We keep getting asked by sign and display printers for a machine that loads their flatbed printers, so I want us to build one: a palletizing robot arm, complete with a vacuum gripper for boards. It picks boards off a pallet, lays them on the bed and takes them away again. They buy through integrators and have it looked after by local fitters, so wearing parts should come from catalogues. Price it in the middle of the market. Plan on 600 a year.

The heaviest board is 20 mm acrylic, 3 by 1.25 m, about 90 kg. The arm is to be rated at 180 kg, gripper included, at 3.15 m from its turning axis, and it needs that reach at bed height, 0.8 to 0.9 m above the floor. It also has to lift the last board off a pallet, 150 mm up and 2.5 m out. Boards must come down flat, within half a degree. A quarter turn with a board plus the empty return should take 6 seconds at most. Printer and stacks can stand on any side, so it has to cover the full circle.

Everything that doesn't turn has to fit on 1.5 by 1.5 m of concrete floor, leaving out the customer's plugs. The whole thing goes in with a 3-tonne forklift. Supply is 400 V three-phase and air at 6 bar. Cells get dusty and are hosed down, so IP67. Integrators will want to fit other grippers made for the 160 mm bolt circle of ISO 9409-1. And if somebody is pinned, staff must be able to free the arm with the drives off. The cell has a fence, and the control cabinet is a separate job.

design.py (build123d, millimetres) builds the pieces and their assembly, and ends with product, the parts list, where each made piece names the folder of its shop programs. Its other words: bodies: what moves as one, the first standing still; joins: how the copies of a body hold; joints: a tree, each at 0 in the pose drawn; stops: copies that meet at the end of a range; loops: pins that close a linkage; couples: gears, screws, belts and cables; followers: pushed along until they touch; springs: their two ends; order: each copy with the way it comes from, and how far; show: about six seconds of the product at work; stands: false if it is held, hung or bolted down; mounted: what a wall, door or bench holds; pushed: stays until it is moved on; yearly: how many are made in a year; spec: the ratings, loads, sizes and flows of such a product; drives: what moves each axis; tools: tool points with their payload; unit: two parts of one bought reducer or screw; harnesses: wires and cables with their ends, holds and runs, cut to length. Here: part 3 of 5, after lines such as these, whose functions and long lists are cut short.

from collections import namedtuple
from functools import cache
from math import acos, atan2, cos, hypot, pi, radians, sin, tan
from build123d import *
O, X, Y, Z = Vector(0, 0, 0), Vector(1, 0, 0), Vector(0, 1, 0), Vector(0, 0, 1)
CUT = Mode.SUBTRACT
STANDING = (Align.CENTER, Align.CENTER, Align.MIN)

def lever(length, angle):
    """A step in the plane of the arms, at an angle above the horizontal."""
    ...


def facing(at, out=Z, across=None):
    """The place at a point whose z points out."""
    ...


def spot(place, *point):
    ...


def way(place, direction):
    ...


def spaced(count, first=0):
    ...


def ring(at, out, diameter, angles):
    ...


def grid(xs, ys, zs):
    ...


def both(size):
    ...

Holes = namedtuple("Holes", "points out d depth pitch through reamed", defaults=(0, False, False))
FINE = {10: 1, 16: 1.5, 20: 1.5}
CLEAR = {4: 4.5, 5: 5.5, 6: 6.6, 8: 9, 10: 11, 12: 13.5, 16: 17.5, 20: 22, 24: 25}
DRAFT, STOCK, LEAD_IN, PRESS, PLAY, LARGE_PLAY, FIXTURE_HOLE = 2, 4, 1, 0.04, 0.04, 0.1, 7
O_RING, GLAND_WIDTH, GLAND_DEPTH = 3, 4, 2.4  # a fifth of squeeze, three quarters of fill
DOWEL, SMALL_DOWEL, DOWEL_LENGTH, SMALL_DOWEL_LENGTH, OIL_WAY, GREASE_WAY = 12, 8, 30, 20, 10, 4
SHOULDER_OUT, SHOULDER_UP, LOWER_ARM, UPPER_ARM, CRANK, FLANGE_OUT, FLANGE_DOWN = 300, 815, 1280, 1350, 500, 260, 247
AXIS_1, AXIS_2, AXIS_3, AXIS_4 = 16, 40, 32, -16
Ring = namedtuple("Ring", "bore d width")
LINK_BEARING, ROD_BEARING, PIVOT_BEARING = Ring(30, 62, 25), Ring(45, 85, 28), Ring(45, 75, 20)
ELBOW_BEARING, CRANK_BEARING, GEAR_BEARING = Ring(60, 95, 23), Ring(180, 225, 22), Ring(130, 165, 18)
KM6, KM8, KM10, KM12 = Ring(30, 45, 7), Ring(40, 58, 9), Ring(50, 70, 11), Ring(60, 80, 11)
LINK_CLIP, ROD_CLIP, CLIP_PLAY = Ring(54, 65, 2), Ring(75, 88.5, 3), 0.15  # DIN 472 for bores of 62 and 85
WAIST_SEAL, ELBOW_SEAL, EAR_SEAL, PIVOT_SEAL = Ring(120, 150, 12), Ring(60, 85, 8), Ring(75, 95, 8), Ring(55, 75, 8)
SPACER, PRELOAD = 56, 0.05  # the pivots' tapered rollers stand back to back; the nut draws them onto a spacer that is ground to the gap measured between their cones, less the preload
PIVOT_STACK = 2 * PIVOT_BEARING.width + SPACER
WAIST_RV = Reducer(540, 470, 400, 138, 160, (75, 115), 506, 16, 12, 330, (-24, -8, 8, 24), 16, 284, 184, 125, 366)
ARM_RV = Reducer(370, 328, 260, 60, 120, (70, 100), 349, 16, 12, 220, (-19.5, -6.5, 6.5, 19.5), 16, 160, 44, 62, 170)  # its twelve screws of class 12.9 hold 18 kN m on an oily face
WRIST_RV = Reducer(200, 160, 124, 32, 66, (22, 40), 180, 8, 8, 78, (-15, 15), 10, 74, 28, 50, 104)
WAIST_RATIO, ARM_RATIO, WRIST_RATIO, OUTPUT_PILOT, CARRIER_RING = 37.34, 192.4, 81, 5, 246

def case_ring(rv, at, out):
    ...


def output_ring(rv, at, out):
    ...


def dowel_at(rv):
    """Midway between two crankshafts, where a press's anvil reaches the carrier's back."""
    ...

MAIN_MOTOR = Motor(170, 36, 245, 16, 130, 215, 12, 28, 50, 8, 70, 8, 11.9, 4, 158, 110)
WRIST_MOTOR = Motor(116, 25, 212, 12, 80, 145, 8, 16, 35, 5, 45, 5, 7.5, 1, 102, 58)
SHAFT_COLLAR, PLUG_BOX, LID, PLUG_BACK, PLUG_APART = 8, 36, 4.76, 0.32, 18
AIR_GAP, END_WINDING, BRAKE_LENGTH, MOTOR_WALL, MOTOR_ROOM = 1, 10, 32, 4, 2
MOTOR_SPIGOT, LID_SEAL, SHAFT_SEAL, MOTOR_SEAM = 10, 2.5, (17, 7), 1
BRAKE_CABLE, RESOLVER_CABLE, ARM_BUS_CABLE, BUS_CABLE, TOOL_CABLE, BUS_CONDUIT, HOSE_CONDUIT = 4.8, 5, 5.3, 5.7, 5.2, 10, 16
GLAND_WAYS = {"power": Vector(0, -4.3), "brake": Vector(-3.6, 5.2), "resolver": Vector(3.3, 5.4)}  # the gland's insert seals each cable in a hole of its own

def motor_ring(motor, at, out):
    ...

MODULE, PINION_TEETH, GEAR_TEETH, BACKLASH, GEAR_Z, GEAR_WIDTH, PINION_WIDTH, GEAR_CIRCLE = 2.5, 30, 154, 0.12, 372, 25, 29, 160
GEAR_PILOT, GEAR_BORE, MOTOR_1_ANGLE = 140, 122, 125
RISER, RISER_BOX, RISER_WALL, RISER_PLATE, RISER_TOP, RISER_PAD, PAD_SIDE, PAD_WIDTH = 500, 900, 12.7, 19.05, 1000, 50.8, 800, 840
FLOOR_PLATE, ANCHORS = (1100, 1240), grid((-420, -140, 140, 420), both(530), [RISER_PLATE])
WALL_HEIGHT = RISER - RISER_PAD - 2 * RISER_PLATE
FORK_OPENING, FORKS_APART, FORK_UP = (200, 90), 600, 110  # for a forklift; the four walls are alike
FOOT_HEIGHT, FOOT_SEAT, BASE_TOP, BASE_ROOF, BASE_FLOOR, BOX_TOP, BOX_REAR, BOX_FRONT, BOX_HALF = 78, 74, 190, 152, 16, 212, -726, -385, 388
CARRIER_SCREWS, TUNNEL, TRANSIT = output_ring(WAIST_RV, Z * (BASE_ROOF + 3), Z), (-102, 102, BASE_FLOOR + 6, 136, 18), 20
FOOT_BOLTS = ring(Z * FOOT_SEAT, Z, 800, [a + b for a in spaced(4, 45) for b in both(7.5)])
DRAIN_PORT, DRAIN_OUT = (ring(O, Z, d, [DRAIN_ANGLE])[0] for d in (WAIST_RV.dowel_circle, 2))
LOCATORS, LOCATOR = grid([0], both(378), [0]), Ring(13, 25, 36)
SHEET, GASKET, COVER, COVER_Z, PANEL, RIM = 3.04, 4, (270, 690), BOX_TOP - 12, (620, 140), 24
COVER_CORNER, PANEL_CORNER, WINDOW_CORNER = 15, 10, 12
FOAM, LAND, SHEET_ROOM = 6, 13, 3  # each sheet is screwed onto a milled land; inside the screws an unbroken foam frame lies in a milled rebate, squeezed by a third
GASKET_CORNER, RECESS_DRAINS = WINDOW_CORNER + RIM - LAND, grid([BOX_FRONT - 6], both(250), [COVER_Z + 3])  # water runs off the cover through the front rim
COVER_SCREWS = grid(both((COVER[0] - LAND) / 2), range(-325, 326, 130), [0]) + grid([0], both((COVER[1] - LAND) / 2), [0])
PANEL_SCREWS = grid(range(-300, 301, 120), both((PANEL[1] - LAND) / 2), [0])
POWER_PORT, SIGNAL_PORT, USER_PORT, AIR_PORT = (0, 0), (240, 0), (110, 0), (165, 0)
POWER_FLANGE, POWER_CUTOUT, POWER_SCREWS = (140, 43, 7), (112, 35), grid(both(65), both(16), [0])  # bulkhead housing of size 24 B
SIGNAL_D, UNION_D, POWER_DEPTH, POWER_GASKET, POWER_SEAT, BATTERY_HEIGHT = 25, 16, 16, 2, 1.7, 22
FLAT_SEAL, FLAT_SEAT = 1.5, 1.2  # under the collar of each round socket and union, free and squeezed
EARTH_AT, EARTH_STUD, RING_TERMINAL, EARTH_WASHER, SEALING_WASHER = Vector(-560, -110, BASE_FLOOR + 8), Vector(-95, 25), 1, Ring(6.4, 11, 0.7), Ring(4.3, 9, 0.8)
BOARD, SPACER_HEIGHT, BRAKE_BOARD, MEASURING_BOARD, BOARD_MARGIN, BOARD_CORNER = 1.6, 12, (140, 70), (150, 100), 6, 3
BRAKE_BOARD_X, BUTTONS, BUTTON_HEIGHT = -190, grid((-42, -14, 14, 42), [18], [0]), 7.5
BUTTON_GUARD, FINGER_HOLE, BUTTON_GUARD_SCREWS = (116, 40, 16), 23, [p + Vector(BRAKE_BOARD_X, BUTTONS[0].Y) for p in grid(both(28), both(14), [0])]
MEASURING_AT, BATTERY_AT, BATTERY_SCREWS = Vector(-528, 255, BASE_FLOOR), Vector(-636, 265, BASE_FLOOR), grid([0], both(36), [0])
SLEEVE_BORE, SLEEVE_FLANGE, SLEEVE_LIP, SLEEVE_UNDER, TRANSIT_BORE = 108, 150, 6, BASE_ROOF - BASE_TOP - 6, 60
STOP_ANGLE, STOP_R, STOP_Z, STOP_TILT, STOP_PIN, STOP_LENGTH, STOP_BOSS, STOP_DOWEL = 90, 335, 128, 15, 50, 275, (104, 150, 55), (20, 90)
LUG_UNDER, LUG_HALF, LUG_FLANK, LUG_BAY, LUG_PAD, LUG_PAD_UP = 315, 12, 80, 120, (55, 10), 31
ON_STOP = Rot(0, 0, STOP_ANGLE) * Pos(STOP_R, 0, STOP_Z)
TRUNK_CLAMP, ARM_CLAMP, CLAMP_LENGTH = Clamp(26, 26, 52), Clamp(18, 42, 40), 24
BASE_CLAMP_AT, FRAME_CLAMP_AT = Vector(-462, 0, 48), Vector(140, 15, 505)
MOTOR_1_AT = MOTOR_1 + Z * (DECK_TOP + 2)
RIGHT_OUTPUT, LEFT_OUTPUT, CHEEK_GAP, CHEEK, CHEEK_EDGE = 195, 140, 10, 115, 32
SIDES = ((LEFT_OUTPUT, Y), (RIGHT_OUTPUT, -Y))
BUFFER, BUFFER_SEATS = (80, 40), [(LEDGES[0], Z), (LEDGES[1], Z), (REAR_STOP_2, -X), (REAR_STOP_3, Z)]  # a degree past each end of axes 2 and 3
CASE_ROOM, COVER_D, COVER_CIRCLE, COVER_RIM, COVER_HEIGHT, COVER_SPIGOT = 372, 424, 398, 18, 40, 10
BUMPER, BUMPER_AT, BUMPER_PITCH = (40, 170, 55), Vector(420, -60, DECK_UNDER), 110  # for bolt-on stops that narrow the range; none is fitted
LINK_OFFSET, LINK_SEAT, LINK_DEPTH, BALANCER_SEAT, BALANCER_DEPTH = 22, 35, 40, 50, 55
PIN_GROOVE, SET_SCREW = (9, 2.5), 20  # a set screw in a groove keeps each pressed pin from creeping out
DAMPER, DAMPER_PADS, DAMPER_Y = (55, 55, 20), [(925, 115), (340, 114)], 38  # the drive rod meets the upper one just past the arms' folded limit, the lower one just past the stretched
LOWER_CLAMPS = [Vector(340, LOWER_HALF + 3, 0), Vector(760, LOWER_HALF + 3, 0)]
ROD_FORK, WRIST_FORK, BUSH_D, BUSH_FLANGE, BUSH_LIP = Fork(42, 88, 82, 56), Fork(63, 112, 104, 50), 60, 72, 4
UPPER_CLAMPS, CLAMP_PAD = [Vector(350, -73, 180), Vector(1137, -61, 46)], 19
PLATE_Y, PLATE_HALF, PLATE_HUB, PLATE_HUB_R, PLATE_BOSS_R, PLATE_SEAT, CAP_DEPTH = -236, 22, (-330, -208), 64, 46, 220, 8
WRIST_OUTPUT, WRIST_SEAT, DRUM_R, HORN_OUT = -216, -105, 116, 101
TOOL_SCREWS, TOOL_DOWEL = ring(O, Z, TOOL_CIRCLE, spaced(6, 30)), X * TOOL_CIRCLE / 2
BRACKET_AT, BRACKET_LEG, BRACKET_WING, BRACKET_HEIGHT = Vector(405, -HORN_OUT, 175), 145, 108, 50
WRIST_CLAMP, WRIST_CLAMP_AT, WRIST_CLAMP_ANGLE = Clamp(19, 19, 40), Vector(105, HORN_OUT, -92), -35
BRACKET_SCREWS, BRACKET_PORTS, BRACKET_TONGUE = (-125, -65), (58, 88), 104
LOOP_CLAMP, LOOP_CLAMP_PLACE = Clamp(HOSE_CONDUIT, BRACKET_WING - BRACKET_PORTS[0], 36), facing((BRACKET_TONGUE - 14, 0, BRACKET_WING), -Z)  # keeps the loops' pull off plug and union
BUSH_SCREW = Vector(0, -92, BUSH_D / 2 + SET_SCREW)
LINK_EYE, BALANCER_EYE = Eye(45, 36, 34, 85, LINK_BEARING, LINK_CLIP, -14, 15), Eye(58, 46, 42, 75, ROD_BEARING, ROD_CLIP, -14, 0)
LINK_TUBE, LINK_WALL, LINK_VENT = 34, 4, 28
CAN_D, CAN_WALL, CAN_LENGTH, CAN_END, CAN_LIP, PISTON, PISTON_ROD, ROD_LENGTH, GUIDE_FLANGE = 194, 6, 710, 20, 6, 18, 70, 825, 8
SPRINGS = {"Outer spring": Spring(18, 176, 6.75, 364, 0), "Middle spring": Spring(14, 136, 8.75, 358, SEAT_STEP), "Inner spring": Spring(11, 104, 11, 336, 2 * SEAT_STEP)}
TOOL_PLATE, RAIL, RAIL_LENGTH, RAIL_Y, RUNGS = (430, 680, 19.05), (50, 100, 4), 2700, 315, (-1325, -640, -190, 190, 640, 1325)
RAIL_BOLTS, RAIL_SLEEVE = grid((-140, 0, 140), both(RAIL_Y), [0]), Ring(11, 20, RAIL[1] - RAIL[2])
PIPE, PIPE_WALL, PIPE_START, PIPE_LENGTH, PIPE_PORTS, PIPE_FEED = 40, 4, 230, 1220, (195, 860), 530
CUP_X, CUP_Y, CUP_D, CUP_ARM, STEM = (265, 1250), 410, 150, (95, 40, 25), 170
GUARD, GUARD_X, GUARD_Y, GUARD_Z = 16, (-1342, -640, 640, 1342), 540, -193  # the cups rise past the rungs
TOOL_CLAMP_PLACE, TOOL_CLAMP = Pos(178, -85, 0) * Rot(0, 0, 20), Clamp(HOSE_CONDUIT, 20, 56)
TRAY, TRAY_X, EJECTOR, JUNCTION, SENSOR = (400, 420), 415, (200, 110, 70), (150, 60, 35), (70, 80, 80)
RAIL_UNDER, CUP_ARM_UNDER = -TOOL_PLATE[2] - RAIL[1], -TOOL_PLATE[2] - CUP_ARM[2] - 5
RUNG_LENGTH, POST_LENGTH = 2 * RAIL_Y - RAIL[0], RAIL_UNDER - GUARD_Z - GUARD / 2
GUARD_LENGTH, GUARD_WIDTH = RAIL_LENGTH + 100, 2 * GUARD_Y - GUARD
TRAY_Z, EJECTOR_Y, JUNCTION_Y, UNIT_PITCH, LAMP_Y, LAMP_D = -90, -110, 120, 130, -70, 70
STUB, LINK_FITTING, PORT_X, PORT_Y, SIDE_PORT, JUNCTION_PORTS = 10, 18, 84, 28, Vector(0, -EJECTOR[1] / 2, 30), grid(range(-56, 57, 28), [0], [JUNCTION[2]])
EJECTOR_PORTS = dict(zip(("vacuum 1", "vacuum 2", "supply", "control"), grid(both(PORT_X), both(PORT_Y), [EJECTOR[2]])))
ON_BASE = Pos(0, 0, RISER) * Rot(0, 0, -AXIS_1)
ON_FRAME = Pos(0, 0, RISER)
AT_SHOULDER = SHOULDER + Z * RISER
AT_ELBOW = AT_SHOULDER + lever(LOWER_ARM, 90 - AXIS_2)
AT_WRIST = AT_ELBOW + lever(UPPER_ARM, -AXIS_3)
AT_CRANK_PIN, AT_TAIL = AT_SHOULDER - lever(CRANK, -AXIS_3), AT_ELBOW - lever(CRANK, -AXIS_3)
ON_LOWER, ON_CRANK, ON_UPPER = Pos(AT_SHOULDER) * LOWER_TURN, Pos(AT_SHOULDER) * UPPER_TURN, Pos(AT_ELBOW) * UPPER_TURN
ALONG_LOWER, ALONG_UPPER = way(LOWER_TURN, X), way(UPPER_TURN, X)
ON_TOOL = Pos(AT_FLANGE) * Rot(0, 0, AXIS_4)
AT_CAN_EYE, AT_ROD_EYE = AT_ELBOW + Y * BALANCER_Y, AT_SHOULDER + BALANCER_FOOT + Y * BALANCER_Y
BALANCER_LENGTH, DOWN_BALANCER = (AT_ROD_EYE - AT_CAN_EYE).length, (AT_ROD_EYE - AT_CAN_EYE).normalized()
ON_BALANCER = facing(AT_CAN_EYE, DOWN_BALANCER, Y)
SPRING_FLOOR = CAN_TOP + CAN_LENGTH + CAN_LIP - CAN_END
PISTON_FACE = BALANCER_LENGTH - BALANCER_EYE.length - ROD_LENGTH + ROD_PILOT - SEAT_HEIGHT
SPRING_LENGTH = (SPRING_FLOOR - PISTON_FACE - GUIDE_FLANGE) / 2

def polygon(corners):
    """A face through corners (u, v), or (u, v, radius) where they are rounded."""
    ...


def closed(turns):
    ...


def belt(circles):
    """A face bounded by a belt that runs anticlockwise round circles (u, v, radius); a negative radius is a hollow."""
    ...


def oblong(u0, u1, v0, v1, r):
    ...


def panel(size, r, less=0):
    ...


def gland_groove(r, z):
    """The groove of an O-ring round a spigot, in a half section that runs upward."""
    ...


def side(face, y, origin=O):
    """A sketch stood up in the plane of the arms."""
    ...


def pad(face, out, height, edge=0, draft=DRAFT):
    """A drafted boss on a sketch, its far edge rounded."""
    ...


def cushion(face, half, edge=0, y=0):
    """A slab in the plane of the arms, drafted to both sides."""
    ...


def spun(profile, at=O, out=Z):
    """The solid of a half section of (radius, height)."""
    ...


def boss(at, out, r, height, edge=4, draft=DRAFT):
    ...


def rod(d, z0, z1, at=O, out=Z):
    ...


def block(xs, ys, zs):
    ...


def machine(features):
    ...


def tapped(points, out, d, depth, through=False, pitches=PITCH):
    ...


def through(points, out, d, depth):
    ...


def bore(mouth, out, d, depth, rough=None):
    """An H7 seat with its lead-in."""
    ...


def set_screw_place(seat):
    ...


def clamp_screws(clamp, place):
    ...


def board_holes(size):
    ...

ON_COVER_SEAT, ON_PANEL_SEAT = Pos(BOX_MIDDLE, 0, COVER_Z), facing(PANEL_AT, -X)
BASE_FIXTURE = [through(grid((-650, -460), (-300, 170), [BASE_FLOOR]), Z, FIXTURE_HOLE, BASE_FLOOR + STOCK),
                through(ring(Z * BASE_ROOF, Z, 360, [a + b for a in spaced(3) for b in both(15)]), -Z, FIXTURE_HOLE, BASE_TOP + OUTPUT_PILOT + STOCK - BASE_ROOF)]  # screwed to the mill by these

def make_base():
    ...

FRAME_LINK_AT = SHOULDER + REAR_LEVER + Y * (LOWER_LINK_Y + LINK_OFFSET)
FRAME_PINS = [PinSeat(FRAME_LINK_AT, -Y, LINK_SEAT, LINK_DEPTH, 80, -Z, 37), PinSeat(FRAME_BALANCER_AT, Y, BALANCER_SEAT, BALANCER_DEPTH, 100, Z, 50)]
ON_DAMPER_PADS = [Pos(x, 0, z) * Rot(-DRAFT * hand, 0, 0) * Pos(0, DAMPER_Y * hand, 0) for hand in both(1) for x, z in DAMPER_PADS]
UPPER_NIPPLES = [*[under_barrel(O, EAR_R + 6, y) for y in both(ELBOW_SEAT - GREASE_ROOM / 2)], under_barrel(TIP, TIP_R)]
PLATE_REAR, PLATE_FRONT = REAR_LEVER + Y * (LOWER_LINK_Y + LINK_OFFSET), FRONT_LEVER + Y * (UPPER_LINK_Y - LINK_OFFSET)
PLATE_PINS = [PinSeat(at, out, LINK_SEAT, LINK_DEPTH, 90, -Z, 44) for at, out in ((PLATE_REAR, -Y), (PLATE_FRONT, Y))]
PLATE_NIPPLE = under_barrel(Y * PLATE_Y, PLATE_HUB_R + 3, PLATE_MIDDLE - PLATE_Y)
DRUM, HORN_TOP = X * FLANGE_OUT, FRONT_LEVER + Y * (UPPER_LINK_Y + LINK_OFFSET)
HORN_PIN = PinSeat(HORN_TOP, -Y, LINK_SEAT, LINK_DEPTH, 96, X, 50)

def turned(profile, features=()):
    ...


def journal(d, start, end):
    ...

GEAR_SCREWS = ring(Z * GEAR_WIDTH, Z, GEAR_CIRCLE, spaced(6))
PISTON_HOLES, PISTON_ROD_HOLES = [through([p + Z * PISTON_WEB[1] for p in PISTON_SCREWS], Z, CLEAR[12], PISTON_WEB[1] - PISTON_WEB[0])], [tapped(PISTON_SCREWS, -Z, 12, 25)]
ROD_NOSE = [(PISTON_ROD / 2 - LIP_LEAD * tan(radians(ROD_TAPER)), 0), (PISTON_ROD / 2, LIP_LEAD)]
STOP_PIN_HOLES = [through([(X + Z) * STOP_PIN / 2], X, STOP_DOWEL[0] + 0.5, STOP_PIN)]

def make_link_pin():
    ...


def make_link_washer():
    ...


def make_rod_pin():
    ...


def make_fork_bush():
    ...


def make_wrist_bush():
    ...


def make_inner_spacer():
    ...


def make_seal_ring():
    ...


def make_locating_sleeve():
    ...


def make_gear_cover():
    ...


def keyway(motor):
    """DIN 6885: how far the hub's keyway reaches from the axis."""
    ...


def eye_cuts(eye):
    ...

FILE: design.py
def eye_casting(eye):
    half, lean = eye.width / 2, eye.width / 2 * tan(radians(2 * DRAFT))
    with BuildPart() as casting:
        add(spun([(0, -half), (eye.r - lean, -half, 4), (eye.r, 0), (eye.r - lean, half + STOCK - 1, 4), (0, half + STOCK - 1)]))
        add(rod(eye.neck, 0, eye.length, O, X))
        if eye.spigot:
            add(rod(LINK_TUBE - 2 * LINK_WALL - 1, 0, eye.length + eye.spigot, O, X))  # centres the tube and backs the weld
            add(Rot(90, 0, 0) * cushion(belt([(0, 0, eye.r - 4), (eye.length - 19, 0, 11)]), 11, 7))  # blends the neck into the eye
        add(spun([(0, -eye.width), (eye.clip.bore / 2 + lean, -eye.width), (eye.clip.bore / 2, 0), (eye.clip.bore / 2 + lean, eye.width), (0, eye.width)]), mode=CUT)
    return casting.part


def rod_eye(eye):
    with BuildPart() as piece:
        add(eye_casting(eye))
        machine(eye_cuts(eye))
    return piece.part


def make_link_eye():
    return rod_eye(LINK_EYE)


def make_balancer_eye():
    return rod_eye(BALANCER_EYE)


def tube(d, wall, length, features=()):
    with BuildPart() as piece:
        with BuildSketch():
            Circle(d / 2)
            if wall:
                Circle(d / 2 - wall, mode=CUT)
        extrude(amount=length)
        machine(features)
    return piece.part


def make_stop_pin():
    r = STOP_PIN / 2
    ball = [Vector(r * cos(a), STOP_LENGTH - r + r * sin(a)) for a in (0, pi / 4, pi / 2)]
    with BuildPart() as pin:
        revolve(Plane.XZ * closed([[O], [X * r], ball]), Axis.Z)
        machine(STOP_PIN_HOLES)
    return pin.part


def make_rail_sleeve():
    return tube(RAIL_SLEEVE.d, (RAIL_SLEEVE.d - RAIL_SLEEVE.bore) / 2, RAIL_SLEEVE.width)


LINK_VENT_HOLE = [through([Vector(0, -LINK_TUBE / 2, UPPER_ARM - 2 * LINK_EYE.length - LINK_VENT)], -Y, 4, LINK_WALL)]  # vents the welds


def make_lower_link_tube():
    return tube(LINK_TUBE, LINK_WALL, LOWER_ARM - 2 * LINK_EYE.length)


def make_upper_link_tube():
    return tube(LINK_TUBE, LINK_WALL, UPPER_ARM - 2 * LINK_EYE.length, LINK_VENT_HOLE)


def make_balancer_can():
    return tube(CAN_D, CAN_WALL, CAN_LENGTH)


def make_piston_rod():
    return turned([(0, 0), *ROD_NOSE, (PISTON_ROD / 2, ROD_LENGTH), (0, ROD_LENGTH)], PISTON_ROD_HOLES)


def coil_spring(spring):
    return tube(spring.d, spring.wire, SPRING_LENGTH - 2 * spring.step)


def make_outer_spring():
    return coil_spring(SPRINGS["Outer spring"])


def make_middle_spring():
    return coil_spring(SPRINGS["Middle spring"])


def make_inner_spring():
    return coil_spring(SPRINGS["Inner spring"])


# ---------------------------------------------------------------- plates, sections and boards

def plate(outline, thickness, holes=(), windows=(), features=()):
    """holes: (points, diameter) pairs that are cut with the outline; features are drilled afterwards."""
    with BuildPart() as piece:
        with BuildSketch():
            add(outline)
            for points, d in holes:
                with Locations([(p.X, p.Y) for p in map(Vector, points)]):
                    Circle(d / 2, mode=CUT)
            for window in windows:
                add(window, mode=CUT)
        extrude(amount=thickness)
        machine(features)
    return piece.part


def bar(width, height, length, wall=0, features=()):
    """A sawn section along x, from 0."""
    with BuildPart() as piece:
        with BuildSketch(Plane.YZ):
            Rectangle(width, height)
            if wall:
                Rectangle(width - 2 * wall, height - 2 * wall, mode=CUT)
        extrude(amount=length)
        machine(features)
    return piece.part


PAD_CUTS = [tapped([Vector(p.X, p.Y, RISER_PAD) for p in FOOT_BOLTS], Z, 24, RISER_PAD + 1, True), *[bore(p + Z * RISER_PAD, Z, LOCATOR.d, LOCATOR.width / 2, 0) for p in LOCATORS]]
RISER_FIXTURE = [through(grid(both(380), both(380), [RISER_PLATE]), Z, FIXTURE_HOLE, RISER_PLATE)]  # floor and top are screwed to the mill by these, inside the box
PAD_FIXTURE = [through(grid(both(200), both(200), [RISER_PAD]), Z, FIXTURE_HOLE, RISER_PAD)]  # screwed to the mill by these
RAIL_HOLES = [through([X * (RAIL_LENGTH / 2 + p.X) + out * RAIL[1] / 2 for p in RAIL_BOLTS[::2]], out, d, RAIL[2]) for out, d in ((Z, CLEAR[10]), (-Z, RAIL_SLEEVE.d + 0.5))]
RUNG_HOLES = [through(grid((45, RUNG_LENGTH / 2 + LAMP_Y), [out.Y * RAIL[0] / 2], [0]), out, d, RAIL[2]) for out, d in ((-Y, CLEAR[8]), (Y, 22))]  # for sensor and lamp; elsewhere they vent the weld
PIPE_HOLES = [tapped(grid(xs, [out.Y * PIPE / 2], [0]), out, 10, PIPE_WALL + 1, True, FINE) for xs, out in ((PIPE_PORTS, Y), ([PIPE_FEED], -Y))]
CUP_ARM_HOLES = [tapped([Vector(CUP_Y - RAIL_Y - RAIL[0] / 2, 0, CUP_ARM[2] / 2)], Z, 20, CUP_ARM[2] + 1, True, FINE)]
TOOL_PLATE_HOLES = [through([p + Z * TOOL_PLATE[2] for p in points], Z, d, TOOL_PLATE[2]) for points, d in ((TOOL_SCREWS, CLEAR[12]), (RAIL_BOLTS, CLEAR[10]), ([TOOL_DOWEL], DOWEL + 0.2), ([O], CLEAR[20]))]
TOOL_PLATE_HOLES += [tapped(clamp_screws(TOOL_CLAMP, Pos(0, 0, TOOL_PLATE[2]) * TOOL_CLAMP_PLACE), Z, 6, TOOL_PLATE[2] + 1, True)]
BUMPER_HOLES = [through([Vector(BUMPER[1] / 2 + x, 0, BUMPER[2] / 2) for x in both(BUMPER_PITCH / 2)], Z, CLEAR[10], BUMPER[2])]
UNIT_SCREWS = grid(both(UNIT_PITCH / 2), [0], [0])


def make_floor_plate(drilled=RISER_FIXTURE):
    return plate(panel(FLOOR_PLATE, 20), RISER_PLATE, [(ANCHORS, 26)], [panel((RISER_BOX, RISER_BOX), 60, 80)], drilled)


def make_riser_wall():
    middle = FORK_UP - RISER_PLATE - WALL_HEIGHT / 2
    openings = [oblong(*[x - RISER_WALL / 2 + u for u in both(FORK_OPENING[0] / 2)], *[middle + v for v in both(FORK_OPENING[1] / 2)], 10) for x in both(FORKS_APART / 2)]
    return plate(panel((RISER_BOX - RISER_WALL, WALL_HEIGHT), 1), RISER_WALL, windows=openings)


def make_riser_top(drilled=RISER_FIXTURE):
    return plate(panel((RISER_TOP, RISER_TOP), 10), RISER_PLATE, [([O], 620)], features=drilled)


def make_riser_pad():
    with BuildPart() as riser_pad:
        Box(PAD_SIDE, PAD_WIDTH, RISER_PAD, align=STANDING)
        machine(PAD_CUTS + PAD_FIXTURE)
    return riser_pad.part


def make_box_cover():
    return plate(panel(COVER, COVER_CORNER), SHEET, [(COVER_SCREWS, CLEAR[6])])


def foam_frame(size):
    return plate(panel(size, GASKET_CORNER, LAND), FOAM, windows=[panel(size, WINDOW_CORNER, RIM)])


def make_cover_gasket():
    return foam_frame(COVER)


BRAKE_SPACERS = [p + X * BRAKE_BOARD_X for p in board_holes(BRAKE_BOARD)]
BUTTON_GUARD_AT = Vector(BRAKE_BOARD_X - BUTTON_GUARD[0] / 2, BUTTONS[0].Y, BUTTON_GUARD[2] / 2)
BUTTON_GUARD_HOLES = [through([p + X * BRAKE_BOARD_X - BUTTON_GUARD_AT for p in BUTTONS], -Z, FINGER_HOLE, BUTTON_GUARD[2]), tapped([p - BUTTON_GUARD_AT for p in BUTTON_GUARD_SCREWS], -Z, 4, 10)]


def make_connector_plate():
    holes = [(PANEL_SCREWS, CLEAR[6]), (POWER_SCREWS + BRAKE_SPACERS + BUTTON_GUARD_SCREWS, CLEAR[4]), ([SIGNAL_PORT], SIGNAL_D + 0.3), ([USER_PORT, AIR_PORT], UNION_D + 0.3),
             ([p + X * BRAKE_BOARD_X for p in BUTTONS], 16), ([EARTH_STUD], 6)]
    return plate(panel(PANEL, PANEL_CORNER), SHEET, holes, [panel(POWER_CUTOUT, 3)])


def make_connector_gasket():
    return foam_frame(PANEL)


def make_button_guard():
    return bar(*BUTTON_GUARD[1:], BUTTON_GUARD[0], 0, BUTTON_GUARD_HOLES)


def octagon(motor, less=0):
    a, b = motor.side / 2 - less, motor.side / 2 - motor.corner - less * 1.6
    return polygon([(u, v, 8) for u, v in ((a, -b), (a, b), (b, a), (-b, a), (-a, b), (-a, -b), (-b, -a), (b, -a))])


def lid_screws(motor):
    return grid(both((motor.side - motor.corner) / 2 - 5), both((motor.side - motor.corner) / 2 - 5), [0])


def make_motor_lid():
    return plate(octagon(MAIN_MOTOR), LID, [(lid_screws(MAIN_MOTOR), CLEAR[5])])


def make_wrist_motor_lid():
    return plate(octagon(WRIST_MOTOR), LID, [(lid_screws(WRIST_MOTOR), CLEAR[5])])


def make_hose_bracket():
    """The leg lies on z = 0 toward -x; the wing stands up from x = 0, and the tongue goes on from its top."""
    outline = [(-BRACKET_LEG, 0), (SHEET, 0, 2 * SHEET), (SHEET, BRACKET_WING, SHEET), (BRACKET_TONGUE, BRACKET_WING),
               (BRACKET_TONGUE, BRACKET_WING + SHEET), (0, BRACKET_WING + SHEET, 2 * SHEET), (0, SHEET, SHEET), (-BRACKET_LEG, SHEET)]
    with BuildPart() as bracket:
        extrude(side(polygon(outline), 0), BRACKET_HEIGHT / 2, both=True)
        machine([through(grid(BRACKET_SCREWS, [0], [SHEET]), Z, CLEAR[8], SHEET), through(grid([SHEET], [0], BRACKET_PORTS), X, UNION_D + 0.3, SHEET),
                 through(clamp_screws(LOOP_CLAMP, LOOP_CLAMP_PLACE), -Z, CLEAR[6], SHEET)])
    return bracket.part


def make_stop_block():
    return bar(BUMPER[0], BUMPER[2], BUMPER[1], 0, BUMPER_HOLES)


def make_tool_plate(drilled=TOOL_PLATE_HOLES):
    return plate(panel(TOOL_PLATE, 10), TOOL_PLATE[2], features=drilled)


def make_tool_rail():
    return bar(*RAIL[:2], RAIL_LENGTH, RAIL[2], RAIL_HOLES)


def make_tool_rung():
    return bar(*RAIL[:2], RUNG_LENGTH, RAIL[2], RUNG_HOLES)


def make_vacuum_pipe():
    return bar(PIPE, PIPE, PIPE_LENGTH, PIPE_WALL, PIPE_HOLES)


def make_cup_arm():
    return bar(*CUP_ARM[1:], CUP_ARM[0], 0, CUP_ARM_HOLES)


def make_guard_rail():
    return bar(GUARD, GUARD, GUARD_LENGTH)


def make_guard_rung():
    return bar(GUARD, GUARD, GUARD_WIDTH)


def make_guard_post():
    return bar(GUARD, GUARD, POST_LENGTH)


def make_tool_tray():
    return plate(panel(TRAY, 3), SHEET, [([p + Y * y for y in (EJECTOR_Y, JUNCTION_Y) for p in UNIT_SCREWS], CLEAR[6])])


def make_measuring_board():
    return plate(panel(MEASURING_BOARD, BOARD_CORNER), BOARD, [(board_holes(MEASURING_BOARD), 4.3)])


def make_brake_board():
    return plate(panel(BRAKE_BOARD, BOARD_CORNER), BOARD, [(board_holes(BRAKE_BOARD), 4.3)])


# ---------------------------------------------------------------- bought parts

def joined(solids, hollows=()):
    with BuildPart() as piece:
        add(list(solids))
        if hollows:
            add(list(hollows), mode=CUT)
    return piece.part


def hoop(bore_d, d, z0, z1):
    return turned([(bore_d / 2, z0), (d / 2, z0), (d / 2, z1), (bore_d / 2, z1)])


def hexagon(flats, z0, z1):
    return Solid.extrude(polygon([(p.X, p.Y) for p in ring(O, Z, flats / cos(pi / 6), spaced(6))]).moved(Pos(0, 0, z0)), Z * (z1 - z0))


@cache
def cap_screw(d, length):
    head, key = {4: (7, 3), 5: (8.5, 4), 6: (10, 5), 8: (13, 6), 10: (16, 8), 12: (18, 10), 16: (24, 14)}[d]
    shape = [(0, -length), (d / 2 - 0.6, -length), (d / 2, 0.6 - length), (d / 2, 0), (head / 2, 0), (head / 2, 0.9 * d), (0.44 * head, d), (0, d)]
    return joined([spun(shape)], [hexagon(key, 0.45 * d, d)])


@cache
def button_screw(d, length):
    head, key = {4: (7.6, 2.5), 5: (9.5, 3), 6: (10.5, 4), 8: (14, 5)}[d]
    shape = [(0, -length), (d / 2 - 0.6, -length), (d / 2, 0.6 - length), (d / 2, 0), (head / 2, 0), (head / 2, 0.08 * d), (0.42 * head, 0.3 * d), (0.24 * head, 0.55 * d), (0, 0.55 * d)]
    return joined([spun(shape)], [hexagon(key, 0.2 * d, d)])


def dowel(d, length):
    r, edge = d / 2, d / 10
    return turned([(0, 0), (r - edge, 0), (r, edge), (r, length - edge), (r - edge, length), (0, length)])


def bearing_rings(bearing):
    split = bearing.bore + 0.38 * (bearing.d - bearing.bore)
    r0, r1, r2, w = split / 2, bearing.d / 2 - 0.12 * (bearing.d - bearing.bore), bearing.d / 2, bearing.width
    raceway = [(r0, 1), (r0, 0.25 * w), (r0 - 2, 0.4 * w), (r0 - 2, 0.6 * w), (r0, 0.75 * w), (r0, w - 1)]
    return (turned([(bearing.bore / 2, 0), (r0, 0), *raceway[1:-1], (r0, w), (bearing.bore / 2, w)]),
            turned([(r1, 1), (r1, 0), (r2, 0), (r2, w), (r1, w), (r1, w - 1), *[(r + PLAY, z) for r, z in raceway[::-1]]]))


def lock_nut(nut):
    return joined([hoop(*nut[:2], 0, nut.width)], [Rot(0, 0, a) * block((nut.d / 2 - 2.5, nut.d), both(3), (0, nut.width)) for a in spaced(4)])


def circlip(clip):
    return joined([hoop(clip.bore + 2, clip.d, 0, clip.width)], [block((0, clip.d), both(8), (0, clip.width))])


def o_ring(spigot):
    """It lies in the groove of a spigot of this diameter."""
    return joined([Solid.make_torus((spigot - GLAND_DEPTH) / 2, O_RING / 2)])


def lip_seal(seal, z=0):
    r0, r1, w = seal.bore / 2, seal.d / 2, z + seal.width
    return turned([(r0, z), (r0 + 3, z), (r0 + 3, w - 3), (r1 - 3, w - 3), (r1 - 3, z), (r1, z), (r1, w), (r0, w)])


def reducer_parts(rv, through_bolts=False, drain=(), pin=(DOWEL, DOWEL_LENGTH)):
    """Case, carrier, main bearing, seal, the two discs and a crankshaft with its spur gear."""
    h, r, eccentric = rv.height, rv.carrier / 2, rv.height / 80
    race = r + 0.6 * (rv.pilot / 2 - r)
    pins, low, high, shaft = (r + race) / 2, 0.32 * h, 0.72 * h, 0.24 * h
    cranks, bolts = ring(O, Z, rv.cranks, spaced(3)), output_ring(rv, O, Z)

    def pillars(width, z0, z1):
        ends = [ring(O, Z, rv.out_circle + w, (rv.out_spread[0] - 4, 0, rv.out_spread[-1] + 4)) for w in (width, -width)]
        return [Solid.extrude(Pos(0, 0, z0) * Rot(0, 0, a) * closed([ends[0], ends[1][::-1]]), Z * (z1 - z0)) for a in spaced(3, 60)] + [rod(width + 1, z0, z1, p) for p in bolts]

    case = turned([(race, 0.1 * h), (rv.pilot / 2 - 2, 0.1 * h), (rv.pilot / 2 - PLAY / 2, 0.1 * h + 4), (rv.pilot / 2 - PLAY / 2, rv.flange[0]), (rv.d / 2, rv.flange[0]), (rv.d / 2, rv.flange[1]),
                   *journal(rv.pilot - PLAY, rv.flange[1], 0.95 * h), (race, 0.95 * h), (race, high), (pins, high), (pins, low), (race, low)],
                  [through(case_ring(rv, Z * rv.flange[1], Z), Z, CLEAR[rv.screw], rv.flange[1] - rv.flange[0])])
    case = joined([case], [hoop(rv.pilot - 2 * GLAND_DEPTH, rv.pilot, rv.gland - GLAND_WIDTH / 2, rv.gland + GLAND_WIDTH / 2)])
    with BuildPart() as carrier:
        add([hoop(rv.bore, rv.carrier - PLAY, 0, low), hoop(rv.bore, rv.carrier - PLAY, high, h), *pillars(1.7 * rv.out_screw, low, high), hoop(rv.carrier - 10, 2 * pins, 0.86 * h + 0.05, 0.92 * h)])
        add([rod(shaft, 0.1 * h, h, p) for p in cranks], mode=CUT)
        if rv.input < rv.bore:
            add(rod(rv.bore + 2, 0, 0.1 * h))
        machine([through(bolts, -Z, CLEAR[rv.out_screw], h) if through_bolts else tapped(bolts, -Z, rv.out_screw, 1.8 * rv.out_screw),
                 Holes([dowel_at(rv)], -Z, pin[0] - PRESS / 2, pin[1] / 2 + 1), *drain])
    discs = []
    for hand, z0 in ((1, low + 0.2), (-1, (low + high) / 2 + 0.1)):
        z1, shift = z0 + (high - low) / 2 - 0.3, X * hand * eccentric
        windows = [Rot(0, 0, a) * Solid.extrude(Pos(0, 0, z0) * closed([ring(O, Z, rv.out_circle + w, [s * (rv.out_spread[-1] + 2100 * rv.out_screw / 16 / rv.out_circle) for s in order])
                                                                        for w, order in ((2 * rv.out_screw, (-1, 0, 1)), (-2 * rv.out_screw, (1, 0, -1)))]), Z * (z1 - z0)) for a in spaced(3, 60)]
        discs.append(joined([rod(2 * (pins - eccentric) - 1, z0, z1, shift)], [rod(rv.bore + 4 * eccentric, z0, z1, shift), *windows, *[rod(shaft + 4 * eccentric, z0, z1, p + shift) for p in cranks]]))
    crankshaft = joined([rod(shaft, 0.1 * h, h + 2), rod(shaft + 4 * eccentric, low + 0.2, (low + high) / 2, X * eccentric), rod(shaft + 4 * eccentric, (low + high) / 2, high - 0.2, -X * eccentric),
                         rod(rv.cranks - rv.input - 1, h + 1, 1.12 * h)])
    return case, carrier.part, hoop(rv.carrier + 0.06, 2 * race, 0, 0.14 * h), lip_seal(Ring(rv.carrier - 1, 2 * race, 0.07 * h), 0.1 * h), *discs, crankshaft


def main_bearings(rv):
    return [Pos(0, 0, f * rv.height) for f in (0.18, 0.72)]


def crankshafts(rv):
    return [Pos(p) for p in ring(O, Z, rv.cranks, spaced(3))]


def key_block(motor, top):
    return block((motor.shaft / 2 - motor.key / 2, top), both(motor.key / 2), (4 - motor.shaft_length, -SHAFT_COLLAR - 5))


def motor_sockets(motor):
    """Mouths of the power, brake and resolver sockets; their plugs leave toward the gland on -y."""
    return [Vector(x, PLUG_BACK * motor.side, motor.length - PLUG_BOX / 2) for x in (0, *both(PLUG_APART))]


def motor_gland(motor):
    return facing((0, -motor.side / 2, motor.length - PLUG_BOX / 2), -Y)


def rear_shield(motor):
    return motor.length - PLUG_BOX - MOTOR_WALL - MOTOR_ROOM - BRAKE_LENGTH - motor.flange


def motor_parts(motor):
    """Case, stator, rotor on its shaft, bearing, brake, brake disc, resolver, and the seals of lid and shaft."""
    s, d, length = motor.side, motor.shaft + 7, motor.length
    floor, shield, room, bearing_d = length - PLUG_BOX, rear_shield(motor), motor.stator, 2 * (motor.shaft + 7)
    brake, window = shield + motor.flange, octagon(motor, 7)
    rebate = Face(window.outer_wire().offset_2d(0.9 * LID_SEAL))
    with BuildPart() as case:
        extrude(panel((s + 4, s + 4), 6), motor.flange)
        extrude(octagon(motor), length)
        pilot = (motor.pilot - PLAY) / 2
        add(spun([(0, -MOTOR_SPIGOT), (pilot, -MOTOR_SPIGOT), *gland_groove(pilot, -MOTOR_SPIGOT / 2), (pilot, 0), (0, 0)]))
        add([rod(room, motor.flange + MOTOR_WALL, shield), rod(room, brake, floor - MOTOR_WALL), rod(bearing_d, MOTOR_WALL, brake),
             rod(d + SHAFT_SEAL[0], -MOTOR_SPIGOT, 0), rod(d + 1, 0, MOTOR_WALL)], mode=CUT)
        extrude(Pos(0, 0, floor) * window, PLUG_BOX, mode=CUT)
        extrude(Pos(0, 0, length) * rebate, 0.8 * LID_SEAL, -Z, mode=CUT)
        flute = (s - motor.corner) * 1.47
        add([rod(0.1 * s, motor.flange, floor, p) for p in ring(O, Z, flute, spaced(4, 45))], mode=CUT)
        add([boss(p, -Z, s / 45, s / 20, 0.8, 0) for p in ring(Z * floor, Z, flute - s / 15, spaced(4, 45))])  # heads of the tie screws
        extrude(Pos(0, 0, floor + MOTOR_SEAM) * (panel((2 * s, 2 * s), 6) - Face(octagon(motor).outer_wire().offset_2d(-MOTOR_SEAM))), MOTOR_SEAM, Z, mode=CUT)
        add(block(both(PLUG_APART + 8), (PLUG_BACK * s, s / 2 - 2), (floor, length - 8)))
        add(motor_gland(motor) * rod(25, -12, 1), mode=CUT)
        machine([through(motor_ring(motor, Z * motor.flange, Z), Z, CLEAR[motor.screw], motor.flange), tapped([p + Z * length for p in lid_screws(motor)], Z, 5, 10)])
    stack, stator_bore = (motor.flange + MOTOR_WALL + MOTOR_ROOM + END_WINDING, shield - MOTOR_ROOM - END_WINDING), motor.rotor + 2 * AIR_GAP
    stator = joined([hoop(stator_bore, room, *stack), hoop(stator_bore + 6, room - 12, stack[0] - END_WINDING, stack[1] + END_WINDING)])
    with BuildPart() as rotor:
        add([rod(motor.shaft, -motor.shaft_length, 0), rod(d, -SHAFT_COLLAR, floor - 7), rod(d + 8, motor.flange + MOTOR_WALL + 0.05, shield - 0.05), rod(motor.rotor, *stack)])
        add(key_block(motor, motor.shaft), mode=CUT)
        machine([tapped([-Z * motor.shaft_length], -Z, motor.end_screw, 22)])
    disc, resolver = (brake + 4, brake + 10), (floor - MOTOR_WALL - 14, floor - MOTOR_WALL)
    coil = joined([hoop(d + 4, room, brake, brake + BRAKE_LENGTH)], [rod(0.7 * s + 2, disc[0] - 0.2, disc[1] + 0.2), rod(d + 36 + 2 * MOTOR_ROOM, resolver[0] - MOTOR_ROOM, floor)])
    return (case.part, stator, rotor.part, hoop(d + 0.06, bearing_d, 0, motor.flange), coil, hoop(d, 0.7 * s, *disc), hoop(d + 1, d + 36, *resolver),
            plate(rebate, LID_SEAL, windows=[window]), lip_seal(Ring(d, d + SHAFT_SEAL[0], SHAFT_SEAL[1]), -SHAFT_SEAL[1]))


def motor_bearings(motor):
    return [Pos(0, 0, MOTOR_WALL), Pos(0, 0, rear_shield(motor))]


def input_gear(motor, rv):
    return joined([hoop(motor.shaft, rv.input, -motor.pinion, -SHAFT_COLLAR)], [block((0, keyway(motor)), both(motor.key / 2), (-motor.pinion, 0))])


def cable_gland(motor):
    return joined([rod(25, -8, 0), hexagon(29, 0, 6), boss(Z * 6, Z, 13, 16, 4)], [rod(d, -8, 22, p) for d, p in zip((motor.cable, BRAKE_CABLE, RESOLVER_CABLE), GLAND_WAYS.values())])


def clamp_height(clamp):
    return clamp.rise + clamp.bore / 2 + 6


def cable_clamp(clamp, inserts=False):
    """A split block clamp; the bundle runs along x."""
    screws = clamp_screws(clamp, Pos(O))
    with BuildPart() as piece:
        extrude(panel((CLAMP_LENGTH, clamp.pitch + 14), 4), clamp_height(clamp))
        add(rod(clamp.bore, *both(CLAMP_LENGTH), Z * clamp.rise, X), mode=CUT)
        machine([tapped(screws, -Z, 6, 14) if inserts else through(screws, -Z, CLEAR[6], clamp_height(clamp))])
    return piece.part


def bulkhead(d, reach):
    """A socket or union through a sheet that lies below z = 0; it ends at reach on either side."""
    return joined([rod(d, -reach, reach), hexagon(d + 5, FLAT_SEAT, FLAT_SEAT + 4)], [rod(d - 6, reach - 2, reach)])


def bulkhead_seal(d):
    return hoop(d, d + 5, 0, FLAT_SEAL)


def bulkhead_nut(d):
    return joined([hexagon(d + 5, -SHEET - 4, -SHEET)], [rod(d, -10, 0)])


def boxed_unit(size, extras=()):
    with BuildPart() as unit:
        add([pad(panel(size, 6), Z, size[2], 4, 0), *extras])
        machine([tapped(UNIT_SCREWS, -Z, 6, 12)])
    return unit.part


# ---------------------------------------------------------------- places

UNION_REACH, FITTING_HEIGHT, FITTING_REACH, STUD, TIE_MOUNT = 18, 16, 20, 14, 6
ON_WAIST_CASE, ON_WAIST_CARRIER = ON_FRAME * Pos(0, 0, BASE_TOP), ON_BASE * Pos(0, 0, BASE_TOP)
ON_CENTRE_GEAR = ON_FRAME * Pos(0, 0, GEAR_Z) * Rot(0, 0, MOTOR_1_ANGLE)
ON_CASES = [facing(AT_SHOULDER + out * output, out) for output, out in SIDES]
ON_CARRIERS = [link * facing(out * output, out) for link, (output, out) in zip((ON_LOWER, ON_CRANK), SIDES)]
ON_COVERS = [facing(AT_SHOULDER + out * (output + CHEEK_GAP + CHEEK), out, X * -out.Y) for output, out in SIDES]
ON_MOTORS = [ON_FRAME * Pos(MOTOR_1_AT) * Rot(0, 0, 180), *[cover * Pos(0, 0, COVER_HEIGHT) for cover in ON_COVERS]]
ON_ROTORS = [ON_MOTORS[0] * Rot(0, 0, MOTOR_1_ANGLE + 180 / PINION_TEETH), *ON_MOTORS[1:]]
ON_WRIST_RV, ON_WRIST_MOTOR = Pos(AT_WRIST + DRUM + Z * WRIST_OUTPUT), Pos(AT_WRIST + DRUM + Z * WRIST_SEAT) * Rot(0, 0, 90)
ON_BOX_COVER, ON_PANEL = ON_BASE * ON_COVER_SEAT, ON_BASE * ON_PANEL_SEAT
ON_MEASURING_BOARD = ON_BASE * Pos(MEASURING_AT + Z * SPACER_HEIGHT)
ON_BRAKE_BOARD = ON_PANEL * Pos(BRAKE_BOARD_X, 0, -SPACER_HEIGHT - BOARD)
ON_BRACKET = facing(AT_WRIST + BRACKET_AT - Y * SHEET, Y)
ON_USER_SOCKETS, ON_UNIONS = ([ON_PANEL * Pos(*port, SHEET), ON_BRACKET * facing((SHEET, 0, z), X)] for port, z in zip((USER_PORT, AIR_PORT), BRACKET_PORTS[::-1]))
ON_LINK_PINS = [facing(Z * RISER + FRAME_LINK_AT, -Y), facing(AT_ELBOW + PLATE_REAR, -Y), facing(AT_ELBOW + PLATE_FRONT, Y), facing(AT_WRIST + HORN_TOP, -Y)]
ON_SET_SCREWS = [link * set_screw_place(seat) for link, seats in ((ON_FRAME, FRAME_PINS), (Pos(AT_ELBOW), PLATE_PINS), (Pos(AT_WRIST), [HORN_PIN])) for seat in seats] + [Pos(AT_WRIST + BUSH_SCREW)]
ON_LINK_EYES = [facing(spot(pin, 0, 0, LINK_OFFSET), way(pin, Z), along) for pin, along in zip(ON_LINK_PINS, (ALONG_LOWER, -ALONG_LOWER, ALONG_UPPER, -ALONG_UPPER))]
ON_BALANCER_EYES = [facing(AT_CAN_EYE, Y, DOWN_BALANCER), facing(AT_ROD_EYE, Y, -DOWN_BALANCER)]
ON_ROD_BEARINGS = [facing(p - Y * ROD_BEARING.width / 2, Y) for p in (AT_CRANK_PIN, AT_TAIL, AT_CAN_EYE, AT_ROD_EYE)]
ON_STACKS = [facing(AT_ELBOW - Y * PLATE_SEAT, -Y), facing(AT_WRIST - Y * PIVOT_STACK / 2, Y)]
ON_PIVOT_BEARINGS = [stack * Pos(0, 0, z) for stack in ON_STACKS for z in (0, PIVOT_BEARING.width + SPACER)]
ON_PIVOT_SEALS = [facing(AT_ELBOW - Y * (PLATE_SEAT - LEAD_IN), Y), *[facing(AT_WRIST + out * (PIVOT_STACK / 2 + LEAD_IN), out) for out in (-Y, Y)]]

ON_NIPPLES = [*[ON_UPPER * facing(p, -Z) for p in UPPER_NIPPLES], facing(AT_ELBOW + PLATE_NIPPLE, -Z)]
ON_DAMPERS = [ON_LOWER * on for on in ON_DAMPER_PADS[:2]]
ON_EARTHS = [ON_BASE * Pos(EARTH_AT), ON_PANEL * facing(EARTH_STUD, -Z)]
ON_ELBOW = [facing(AT_ELBOW, out) for out in (Y, -Y)]
FORKS = [(AT_CRANK_PIN, ROD_FORK), (AT_TAIL, ROD_FORK), (AT_WRIST, WRIST_FORK)]
ON_TRUNK_CLAMPS = [ON_BASE * Pos(BASE_CLAMP_AT), ON_FRAME * Pos(FRAME_CLAMP_AT)]
ON_ARM_CLAMPS = [*[ON_LOWER * facing(at - Y * CLAMP_PAD, -Y) for at in LOWER_CLAMPS], *[ON_UPPER * facing(at + Y * CLAMP_PAD, Y) for at in UPPER_CLAMPS]]
ON_WRIST_CLAMP = Pos(AT_WRIST) * facing(WRIST_CLAMP_AT, Y, lever(1, WRIST_CLAMP_ANGLE))
ON_TOOL_CLAMP, ON_LOOP_CLAMP = ON_TOOL * TOOL_CLAMP_PLACE, ON_BRACKET * LOOP_CLAMP_PLACE
ON_SPRINGS = [ON_BALANCER * Pos(0, 0, z) for z in (PISTON_FACE, SPRING_FLOOR - SPRING_LENGTH)]
RAIL_Z, PIPE_Z = RAIL_UNDER + RAIL[1] / 2, PIPE / 2 - TOOL_PLATE[2]
ACROSS = Rot(0, 0, 90)
ON_PIPES = [ON_TOOL * Rot(0, 0, a) * Pos(PIPE_START, y, PIPE_Z) * Rot(180 * (y < 0), 0, 0) for a in (0, 180) for y in both(RAIL_Y)]
ON_TRAYS = [ON_TOOL * Pos(x, 0, TRAY_Z) for x in (TRAY_X, -TRAY_X)]
ON_UNITS = [ON_TRAYS[k] * Pos(0, y, SHEET) * Rot(0, 0, a) for k, y, a in ((0, EJECTOR_Y, 180), (1, EJECTOR_Y, 0), (1, JUNCTION_Y, 0))]  # both ejectors turn their supply end to the flange
ON_SIDE_PORTS = [on * facing(SIDE_PORT - Y * STUB, -Y) for on in ON_UNITS[:2]]
CUP_PLACES = [(ON_TOOL * Rot(0, 0, a), x, hand) for a in (0, 180) for hand in both(1) for x in CUP_X]
ON_STEMS = [half * Pos(x, hand * CUP_Y, CUP_ARM_UNDER) * Rot(0, 0, 180 * (x == CUP_X[1])) for half, x, hand in CUP_PLACES]
ON_FITTINGS = [pipe * facing((x, PIPE / 2, 0), Y, toward) for pipe in ON_PIPES for x, toward in zip(PIPE_PORTS, (-X, X))]
ON_FITTINGS += [pipe * facing((PIPE_FEED, -PIPE / 2, 0), -Y, -X) for pipe in ON_PIPES]
ON_FITTINGS += [stem * Pos(0, 0, CUP_ARM[2] + 8) for stem in ON_STEMS]
ON_RUNGS = [ON_TOOL * Pos(x, -RUNG_LENGTH / 2, RAIL_Z) * ACROSS for x in RUNGS]
ON_TIE_MOUNTS = [ON_TOOL * facing((RUNGS[k], y, RAIL_UNDER), -Z) for k, y in ((2, 250), (3, 250), (4, -200), (5, -155), (2, -255), (3, -255))]
ON_SENSOR, ON_LAMP = (ON_RUNGS[-1] * facing(p, -Y) for p in RUNG_HOLES[0].points)

if __name__ == "__main__":
    waist_rv = reducer_parts(WAIST_RV, drain=[through([DRAIN_PORT], -Z, OIL_WAY, 52), through([DRAIN_OUT * WAIST_RV.carrier / 2 + Z * 31], DRAIN_OUT, 7, 16)])
    arm_rv, wrist_rv = reducer_parts(ARM_RV, True), reducer_parts(WRIST_RV, drain=[tapped([O], -Z, 10, 8, True, FINE)], pin=(SMALL_DOWEL, SMALL_DOWEL_LENGTH))
    main_motor, wrist_motor = motor_parts(MAIN_MOTOR), motor_parts(WRIST_MOTOR)
    link_rings, rod_rings, pivot_rings, elbow_rings, crank_rings, gear_rings = map(bearing_rings, (LINK_BEARING, ROD_BEARING, PIVOT_BEARING, ELBOW_BEARING, CRANK_BEARING, GEAR_BEARING))
    riser_wall, locating_sleeve, gear_cover, motor_lid = make_riser_wall(), make_locating_sleeve(), make_gear_cover(), make_motor_lid()
    link_pin, link_washer, link_eye, rod_pin, fork_bush = make_link_pin(), make_link_washer(), make_link_eye(), make_rod_pin(), make_fork_bush()
    inner_spacer, seal_ring, balancer_eye = make_inner_spacer(), make_seal_ring(), make_balancer_eye()
    outer_spring, middle_spring, inner_spring = make_outer_spring(), make_middle_spring(), make_inner_spring()
    tool_rail, tool_rung, vacuum_pipe, cup_arm, tool_tray = make_tool_rail(), make_tool_rung(), make_vacuum_pipe(), make_cup_arm(), make_tool_tray()
    guard_rail, guard_rung, guard_post, rail_sleeve, wrist_bush = make_guard_rail(), make_guard_rung(), make_guard_post(), make_rail_sleeve(), make_wrist_bush()
    km6, km8, km10, km12 = map(lock_nut, (KM6, KM8, KM10, KM12))
    link_clip, rod_clip, elbow_seal, ear_seal, pivot_seal = circlip(LINK_CLIP), circlip(ROD_CLIP), *map(lip_seal, (ELBOW_SEAL, EAR_SEAL, PIVOT_SEAL))
    foot_bolt, foot_washer = joined([rod(24, -120, 0), hexagon(36, 0, 15)]), hoop(25, 44, 0, 4)
    anchor = joined([rod(24, -RISER_PLATE, 42), rod(44, 0, 4), hexagon(36, 4, 25)])  # its stud goes on 210 into the floor
    waist_input = turned([(GEAR_BORE / 2, -60), (WAIST_RV.bore / 2 - 0.05, -60), (WAIST_RV.bore / 2 - 0.05, -21.9), (WAIST_RV.input / 2, -21.9), (WAIST_RV.input / 2, 0), (GEAR_PILOT / 2, 0),
                          (GEAR_PILOT / 2, -6), (GEAR_BORE / 2, -6)], [tapped([p - Z * GEAR_WIDTH for p in GEAR_SCREWS], Z, 8, 13)])
    arm_input, main_key, end_washer = input_gear(MAIN_MOTOR, ARM_RV), joined([key_block(MAIN_MOTOR, keyway(MAIN_MOTOR) - 0.3)]), hoop(8.4, 40, -3, 0)
    cover_ring, arm_ring, motor_o_ring, carrier_ring = map(o_ring, (CASE_ROOM, ARM_RV.pilot, MAIN_MOTOR.pilot, CARRIER_RING + GLAND_WIDTH + GLAND_DEPTH))
    set_screw = joined([spun([(0, -SET_SCREW), (3.4, -SET_SCREW), (4, 0.6 - SET_SCREW), (4, 0), (0, 0)])], [hexagon(4, -7.8, 0)])
    flush_plug, floor_plug, yoke_plug = joined([rod(10, -8, 0)], [hexagon(5, -4, 0)]), joined([rod(FIXTURE_HOLE, -7.5, 0)]), joined([rod(20, -12, 0), boss(O, Z, 17, 3, 2)])
    taper_plug, jack_plug = joined([rod(16, -12, -1)], [hexagon(8, -6, 0)]), joined([rod(12, -10, 0), boss(O, Z, 9, 3, 1)], [hexagon(6, -2, 3)])
    nipple = joined([rod(6, -5, 0.5), hexagon(7, 0.5, 3.5), spun([(0, 3), (2.4, 3), (2.4, 6), (3.4, 8, 2), (2, 10.5), (0, 10.5)])])
    carrier_dowel, wrist_dowel = dowel(DOWEL, DOWEL_LENGTH), dowel(SMALL_DOWEL, SMALL_DOWEL_LENGTH)
    earth_washer, sealing_washer = (hoop(*washer[:2], 0, washer.width) for washer in (EARTH_WASHER, SEALING_WASHER))
    damper = joined([pad(panel(DAMPER, 4), Z, DAMPER[2], 2)], [rod(CLEAR[8], 0, 6), rod(16, 6, DAMPER[2])])
    lug_pad = joined([rod(8, -10, 0), boss(O, Z, LUG_PAD[0] / 2, LUG_PAD[1], 1.5, 0)])
    oil_plug = joined([rod(16, -12, 0), rod(26, 0, 4), hexagon(22, 4, 16)])
    buffer = joined([rod(12, -20, 0), boss(O, Z, BUFFER[0] / 2, BUFFER[1], 5, 0)])
    gland, trunk_clamp, arm_clamp = cable_gland(MAIN_MOTOR), cable_clamp(TRUNK_CLAMP), cable_clamp(ARM_CLAMP, True)
    union, union_seal, union_nut = bulkhead(UNION_D, UNION_REACH), bulkhead_seal(UNION_D), bulkhead_nut(UNION_D)
    power_socket = joined([pad(panel(POWER_FLANGE, 4), Z, POWER_FLANGE[2], 0, 0), pad(panel(POWER_CUTOUT, 3, 0.5), -Z, POWER_DEPTH, 0, 0), pad(panel((120, POWER_FLANGE[1]), 4), Z, 29, 0, 0)],
                          [block(both(54), both(17), (14, 29)), *[rod(4, 0, 6.5, p) for p in POWER_SCREWS]])
    transit_way = Y * (BASE_CLAMP_AT.Z + TRUNK_CLAMP.rise)
    board_post = joined([hexagon(8, 0, SPACER_HEIGHT), rod(4, -6, 0)], [rod(4, 3, SPACER_HEIGHT)])
    board_spacer = joined([hexagon(8, 0, SPACER_HEIGHT)], [rod(4, 0, SPACER_HEIGHT)])
    button_cap = turned([*[(r, BUTTON_HEIGHT + 0.3 - SPACER_HEIGHT) for r in (0, 2)], (2, -3), (9, -3), (9, 0), (8, 0), (8, SHEET), (10.5, SHEET), (9, SHEET + 4), (0, SHEET + 5)])
    rail_nut, stud_nut = joined([hexagon(16, 0, 8.4)], [rod(10, 0, 9)]), joined([hexagon(13, 0, 6.8)], [rod(8, 0, 7)])
    pipe_plug = joined([block(both(PIPE / 2 - PIPE_WALL), both(PIPE / 2 - PIPE_WALL), (-12, 0)), pad(panel((PIPE, PIPE), 3), Z, 4, 1, 0)])
    stem = joined([rod(20, 0, CUP_ARM[2] + 8), hexagon(30, -10, 0), rod(24, -55, -10), rod(16, 20 - STEM, -55), *[rod(26, z, z + 3) for z in range(56 - STEM, -60, 10)], hexagon(24, 20 - STEM, 50 - STEM)],
                  [rod(10, CUP_ARM[2], CUP_ARM[2] + 8), rod(6, -STEM, CUP_ARM[2]), rod(12, 20 - STEM, 34 - STEM)])
    cup = turned([(3, -10), (CUP_D / 2 - 14, -14), (CUP_D / 2 - 3, -24), (CUP_D / 2, -24), (CUP_D / 2 - 8, -9), (22, -4), (16, 0), (6, 0), (6, 12), (3, 12)])
    fitting = joined([rod(10, -6, 0), hexagon(14, 0, 6), rod(14, 6, FITTING_HEIGHT + 7), rod(13, 0, FITTING_REACH, Z * FITTING_HEIGHT, X)],
                     [rod(6, -6, FITTING_HEIGHT + 3), rod(5, 0, FITTING_REACH, Z * FITTING_HEIGHT, X)])
    tie_mount = joined([pad(panel((28, 28), 3), Z, 2, 0, 0), block(both(5), both(4), (0, TIE_MOUNT))], [block(both(3), both(5), (2, 4.5))])
    ejector = boxed_unit(EJECTOR, [*[block((x, x + 32), both(40), (EJECTOR[2] - 5, EJECTOR[2] + 22)) for x in (-60, -20, 28)],
                                   *[rod(12, 0, STUB, p) for p in EJECTOR_PORTS.values()], rod(16, 0, STUB, SIDE_PORT, -Y)])
    ejector = joined([ejector], [rod(10, -2, STUB, SIDE_PORT, -Y)])
    assembly = Compound(children=[
        Rot(0, 0, -AXIS_1) * make_floor_plate(),  # Floor plate-1
        *[Rot(0, 0, a - AXIS_1) * facing((RISER_BOX / 2 - RISER_WALL, RISER_WALL / 2, RISER_PLATE + WALL_HEIGHT / 2), X) * riser_wall for a in spaced(4)],  # Riser wall
        ON_BASE * Pos(0, 0, -RISER_PAD - RISER_PLATE) * make_riser_top(),  # Riser top-1
        ON_BASE * Pos(0, 0, -RISER_PAD) * make_riser_pad(),  # Riser pad-1
        *[Rot(0, 0, -AXIS_1) * Pos(p) * anchor for p in ANCHORS],  # Floor anchor
        *[ON_BASE * Pos(p) * locating_sleeve for p in LOCATORS],  # Locating sleeve
        ON_BASE * make_base(),  # Base-1
        *[ON_BASE * Pos(p) * foot_washer for p in FOOT_BOLTS],  # Foot washer
        *[ON_BASE * Pos(p + Z * 4) * foot_bolt for p in FOOT_BOLTS],  # Foot bolt
        ON_BASE * ON_STOP * Rot(STOP_TILT, 0, 0) * Pos(0, 0, -STOP_PIN / 2) * make_stop_pin(),  # Stop pin-1
        ON_BASE * ON_STOP * facing(X * (2 - STOP_DOWEL[1] / 2), X) * dowel(*STOP_DOWEL),  # Stop dowel-1
        *[ON_BASE * Pos(p - Z) * floor_plug for p in BASE_FIXTURE[0].points],  # Floor plug
        ON_BASE * facing(X * (BOX_FRONT - TRANSIT), X) * plate(oblong(*TUNNEL), TRANSIT, [([transit_way], TRANSIT_BORE)]),  # Cable transit-1
        ON_BASE * facing(X * (BOX_FRONT - TRANSIT), X) * Pos(transit_way) * hoop(TRUNK_CLAMP.bore, TRANSIT_BORE, 0, TRANSIT),  # Transit potting-1
        ON_BOX_COVER * Pos(0, 0, -GASKET) * make_cover_gasket(),  # Cover gasket-1
        ON_BOX_COVER * make_box_cover(),  # Box cover-1
        ON_PANEL * Pos(0, 0, -GASKET) * make_connector_gasket(),  # Connector gasket-1
        ON_PANEL * make_connector_plate(),  # Connector plate-1
        *[on * Pos(p + Z * SHEET) * button_screw(6, 12) for on, points in ((ON_BOX_COVER, COVER_SCREWS), (ON_PANEL, PANEL_SCREWS)) for p in points],  # Box screw
        ON_PANEL * Pos(*POWER_PORT, SHEET + POWER_SEAT) * power_socket,  # Power socket-1
        ON_PANEL * Pos(*POWER_PORT, SHEET) * plate(panel(POWER_FLANGE, 4), POWER_GASKET, [(POWER_SCREWS, CLEAR[4])], [panel(POWER_CUTOUT, 3)]),  # Socket gasket-1
        *[ON_PANEL * facing(p, -Z) * button_screw(4, 10) for p in POWER_SCREWS],  # Socket screw
        ON_PANEL * Pos(*SIGNAL_PORT, SHEET) * bulkhead(SIGNAL_D, UNION_REACH),  # Signal socket-1
        ON_PANEL * Pos(*SIGNAL_PORT, SHEET) * bulkhead_seal(SIGNAL_D),  # Signal socket seal-1
        ON_PANEL * Pos(*SIGNAL_PORT, SHEET) * bulkhead_nut(SIGNAL_D),  # Signal socket nut-1
        *[on * union for on in ON_USER_SOCKETS],  # User socket
        *[on * union for on in ON_UNIONS],  # Air union
        *[on * union_seal for on in ON_USER_SOCKETS + ON_UNIONS],  # Bulkhead seal
        *[on * union_nut for on in ON_USER_SOCKETS + ON_UNIONS],  # Bulkhead nut
        ON_MEASURING_BOARD * make_measuring_board(),  # Measuring board-1
        *[ON_BASE * Pos(MEASURING_AT + p) * board_post for p in board_holes(MEASURING_BOARD)],  # Board post
        ON_BRAKE_BOARD * make_brake_board(),  # Brake board-1
        *[ON_PANEL * Pos(p - Z * SPACER_HEIGHT) * board_spacer for p in BRAKE_SPACERS],  # Board spacer
        *[ON_PANEL * Pos(p + X * BRAKE_BOARD_X) * button_cap for p in BUTTONS],  # Button cap
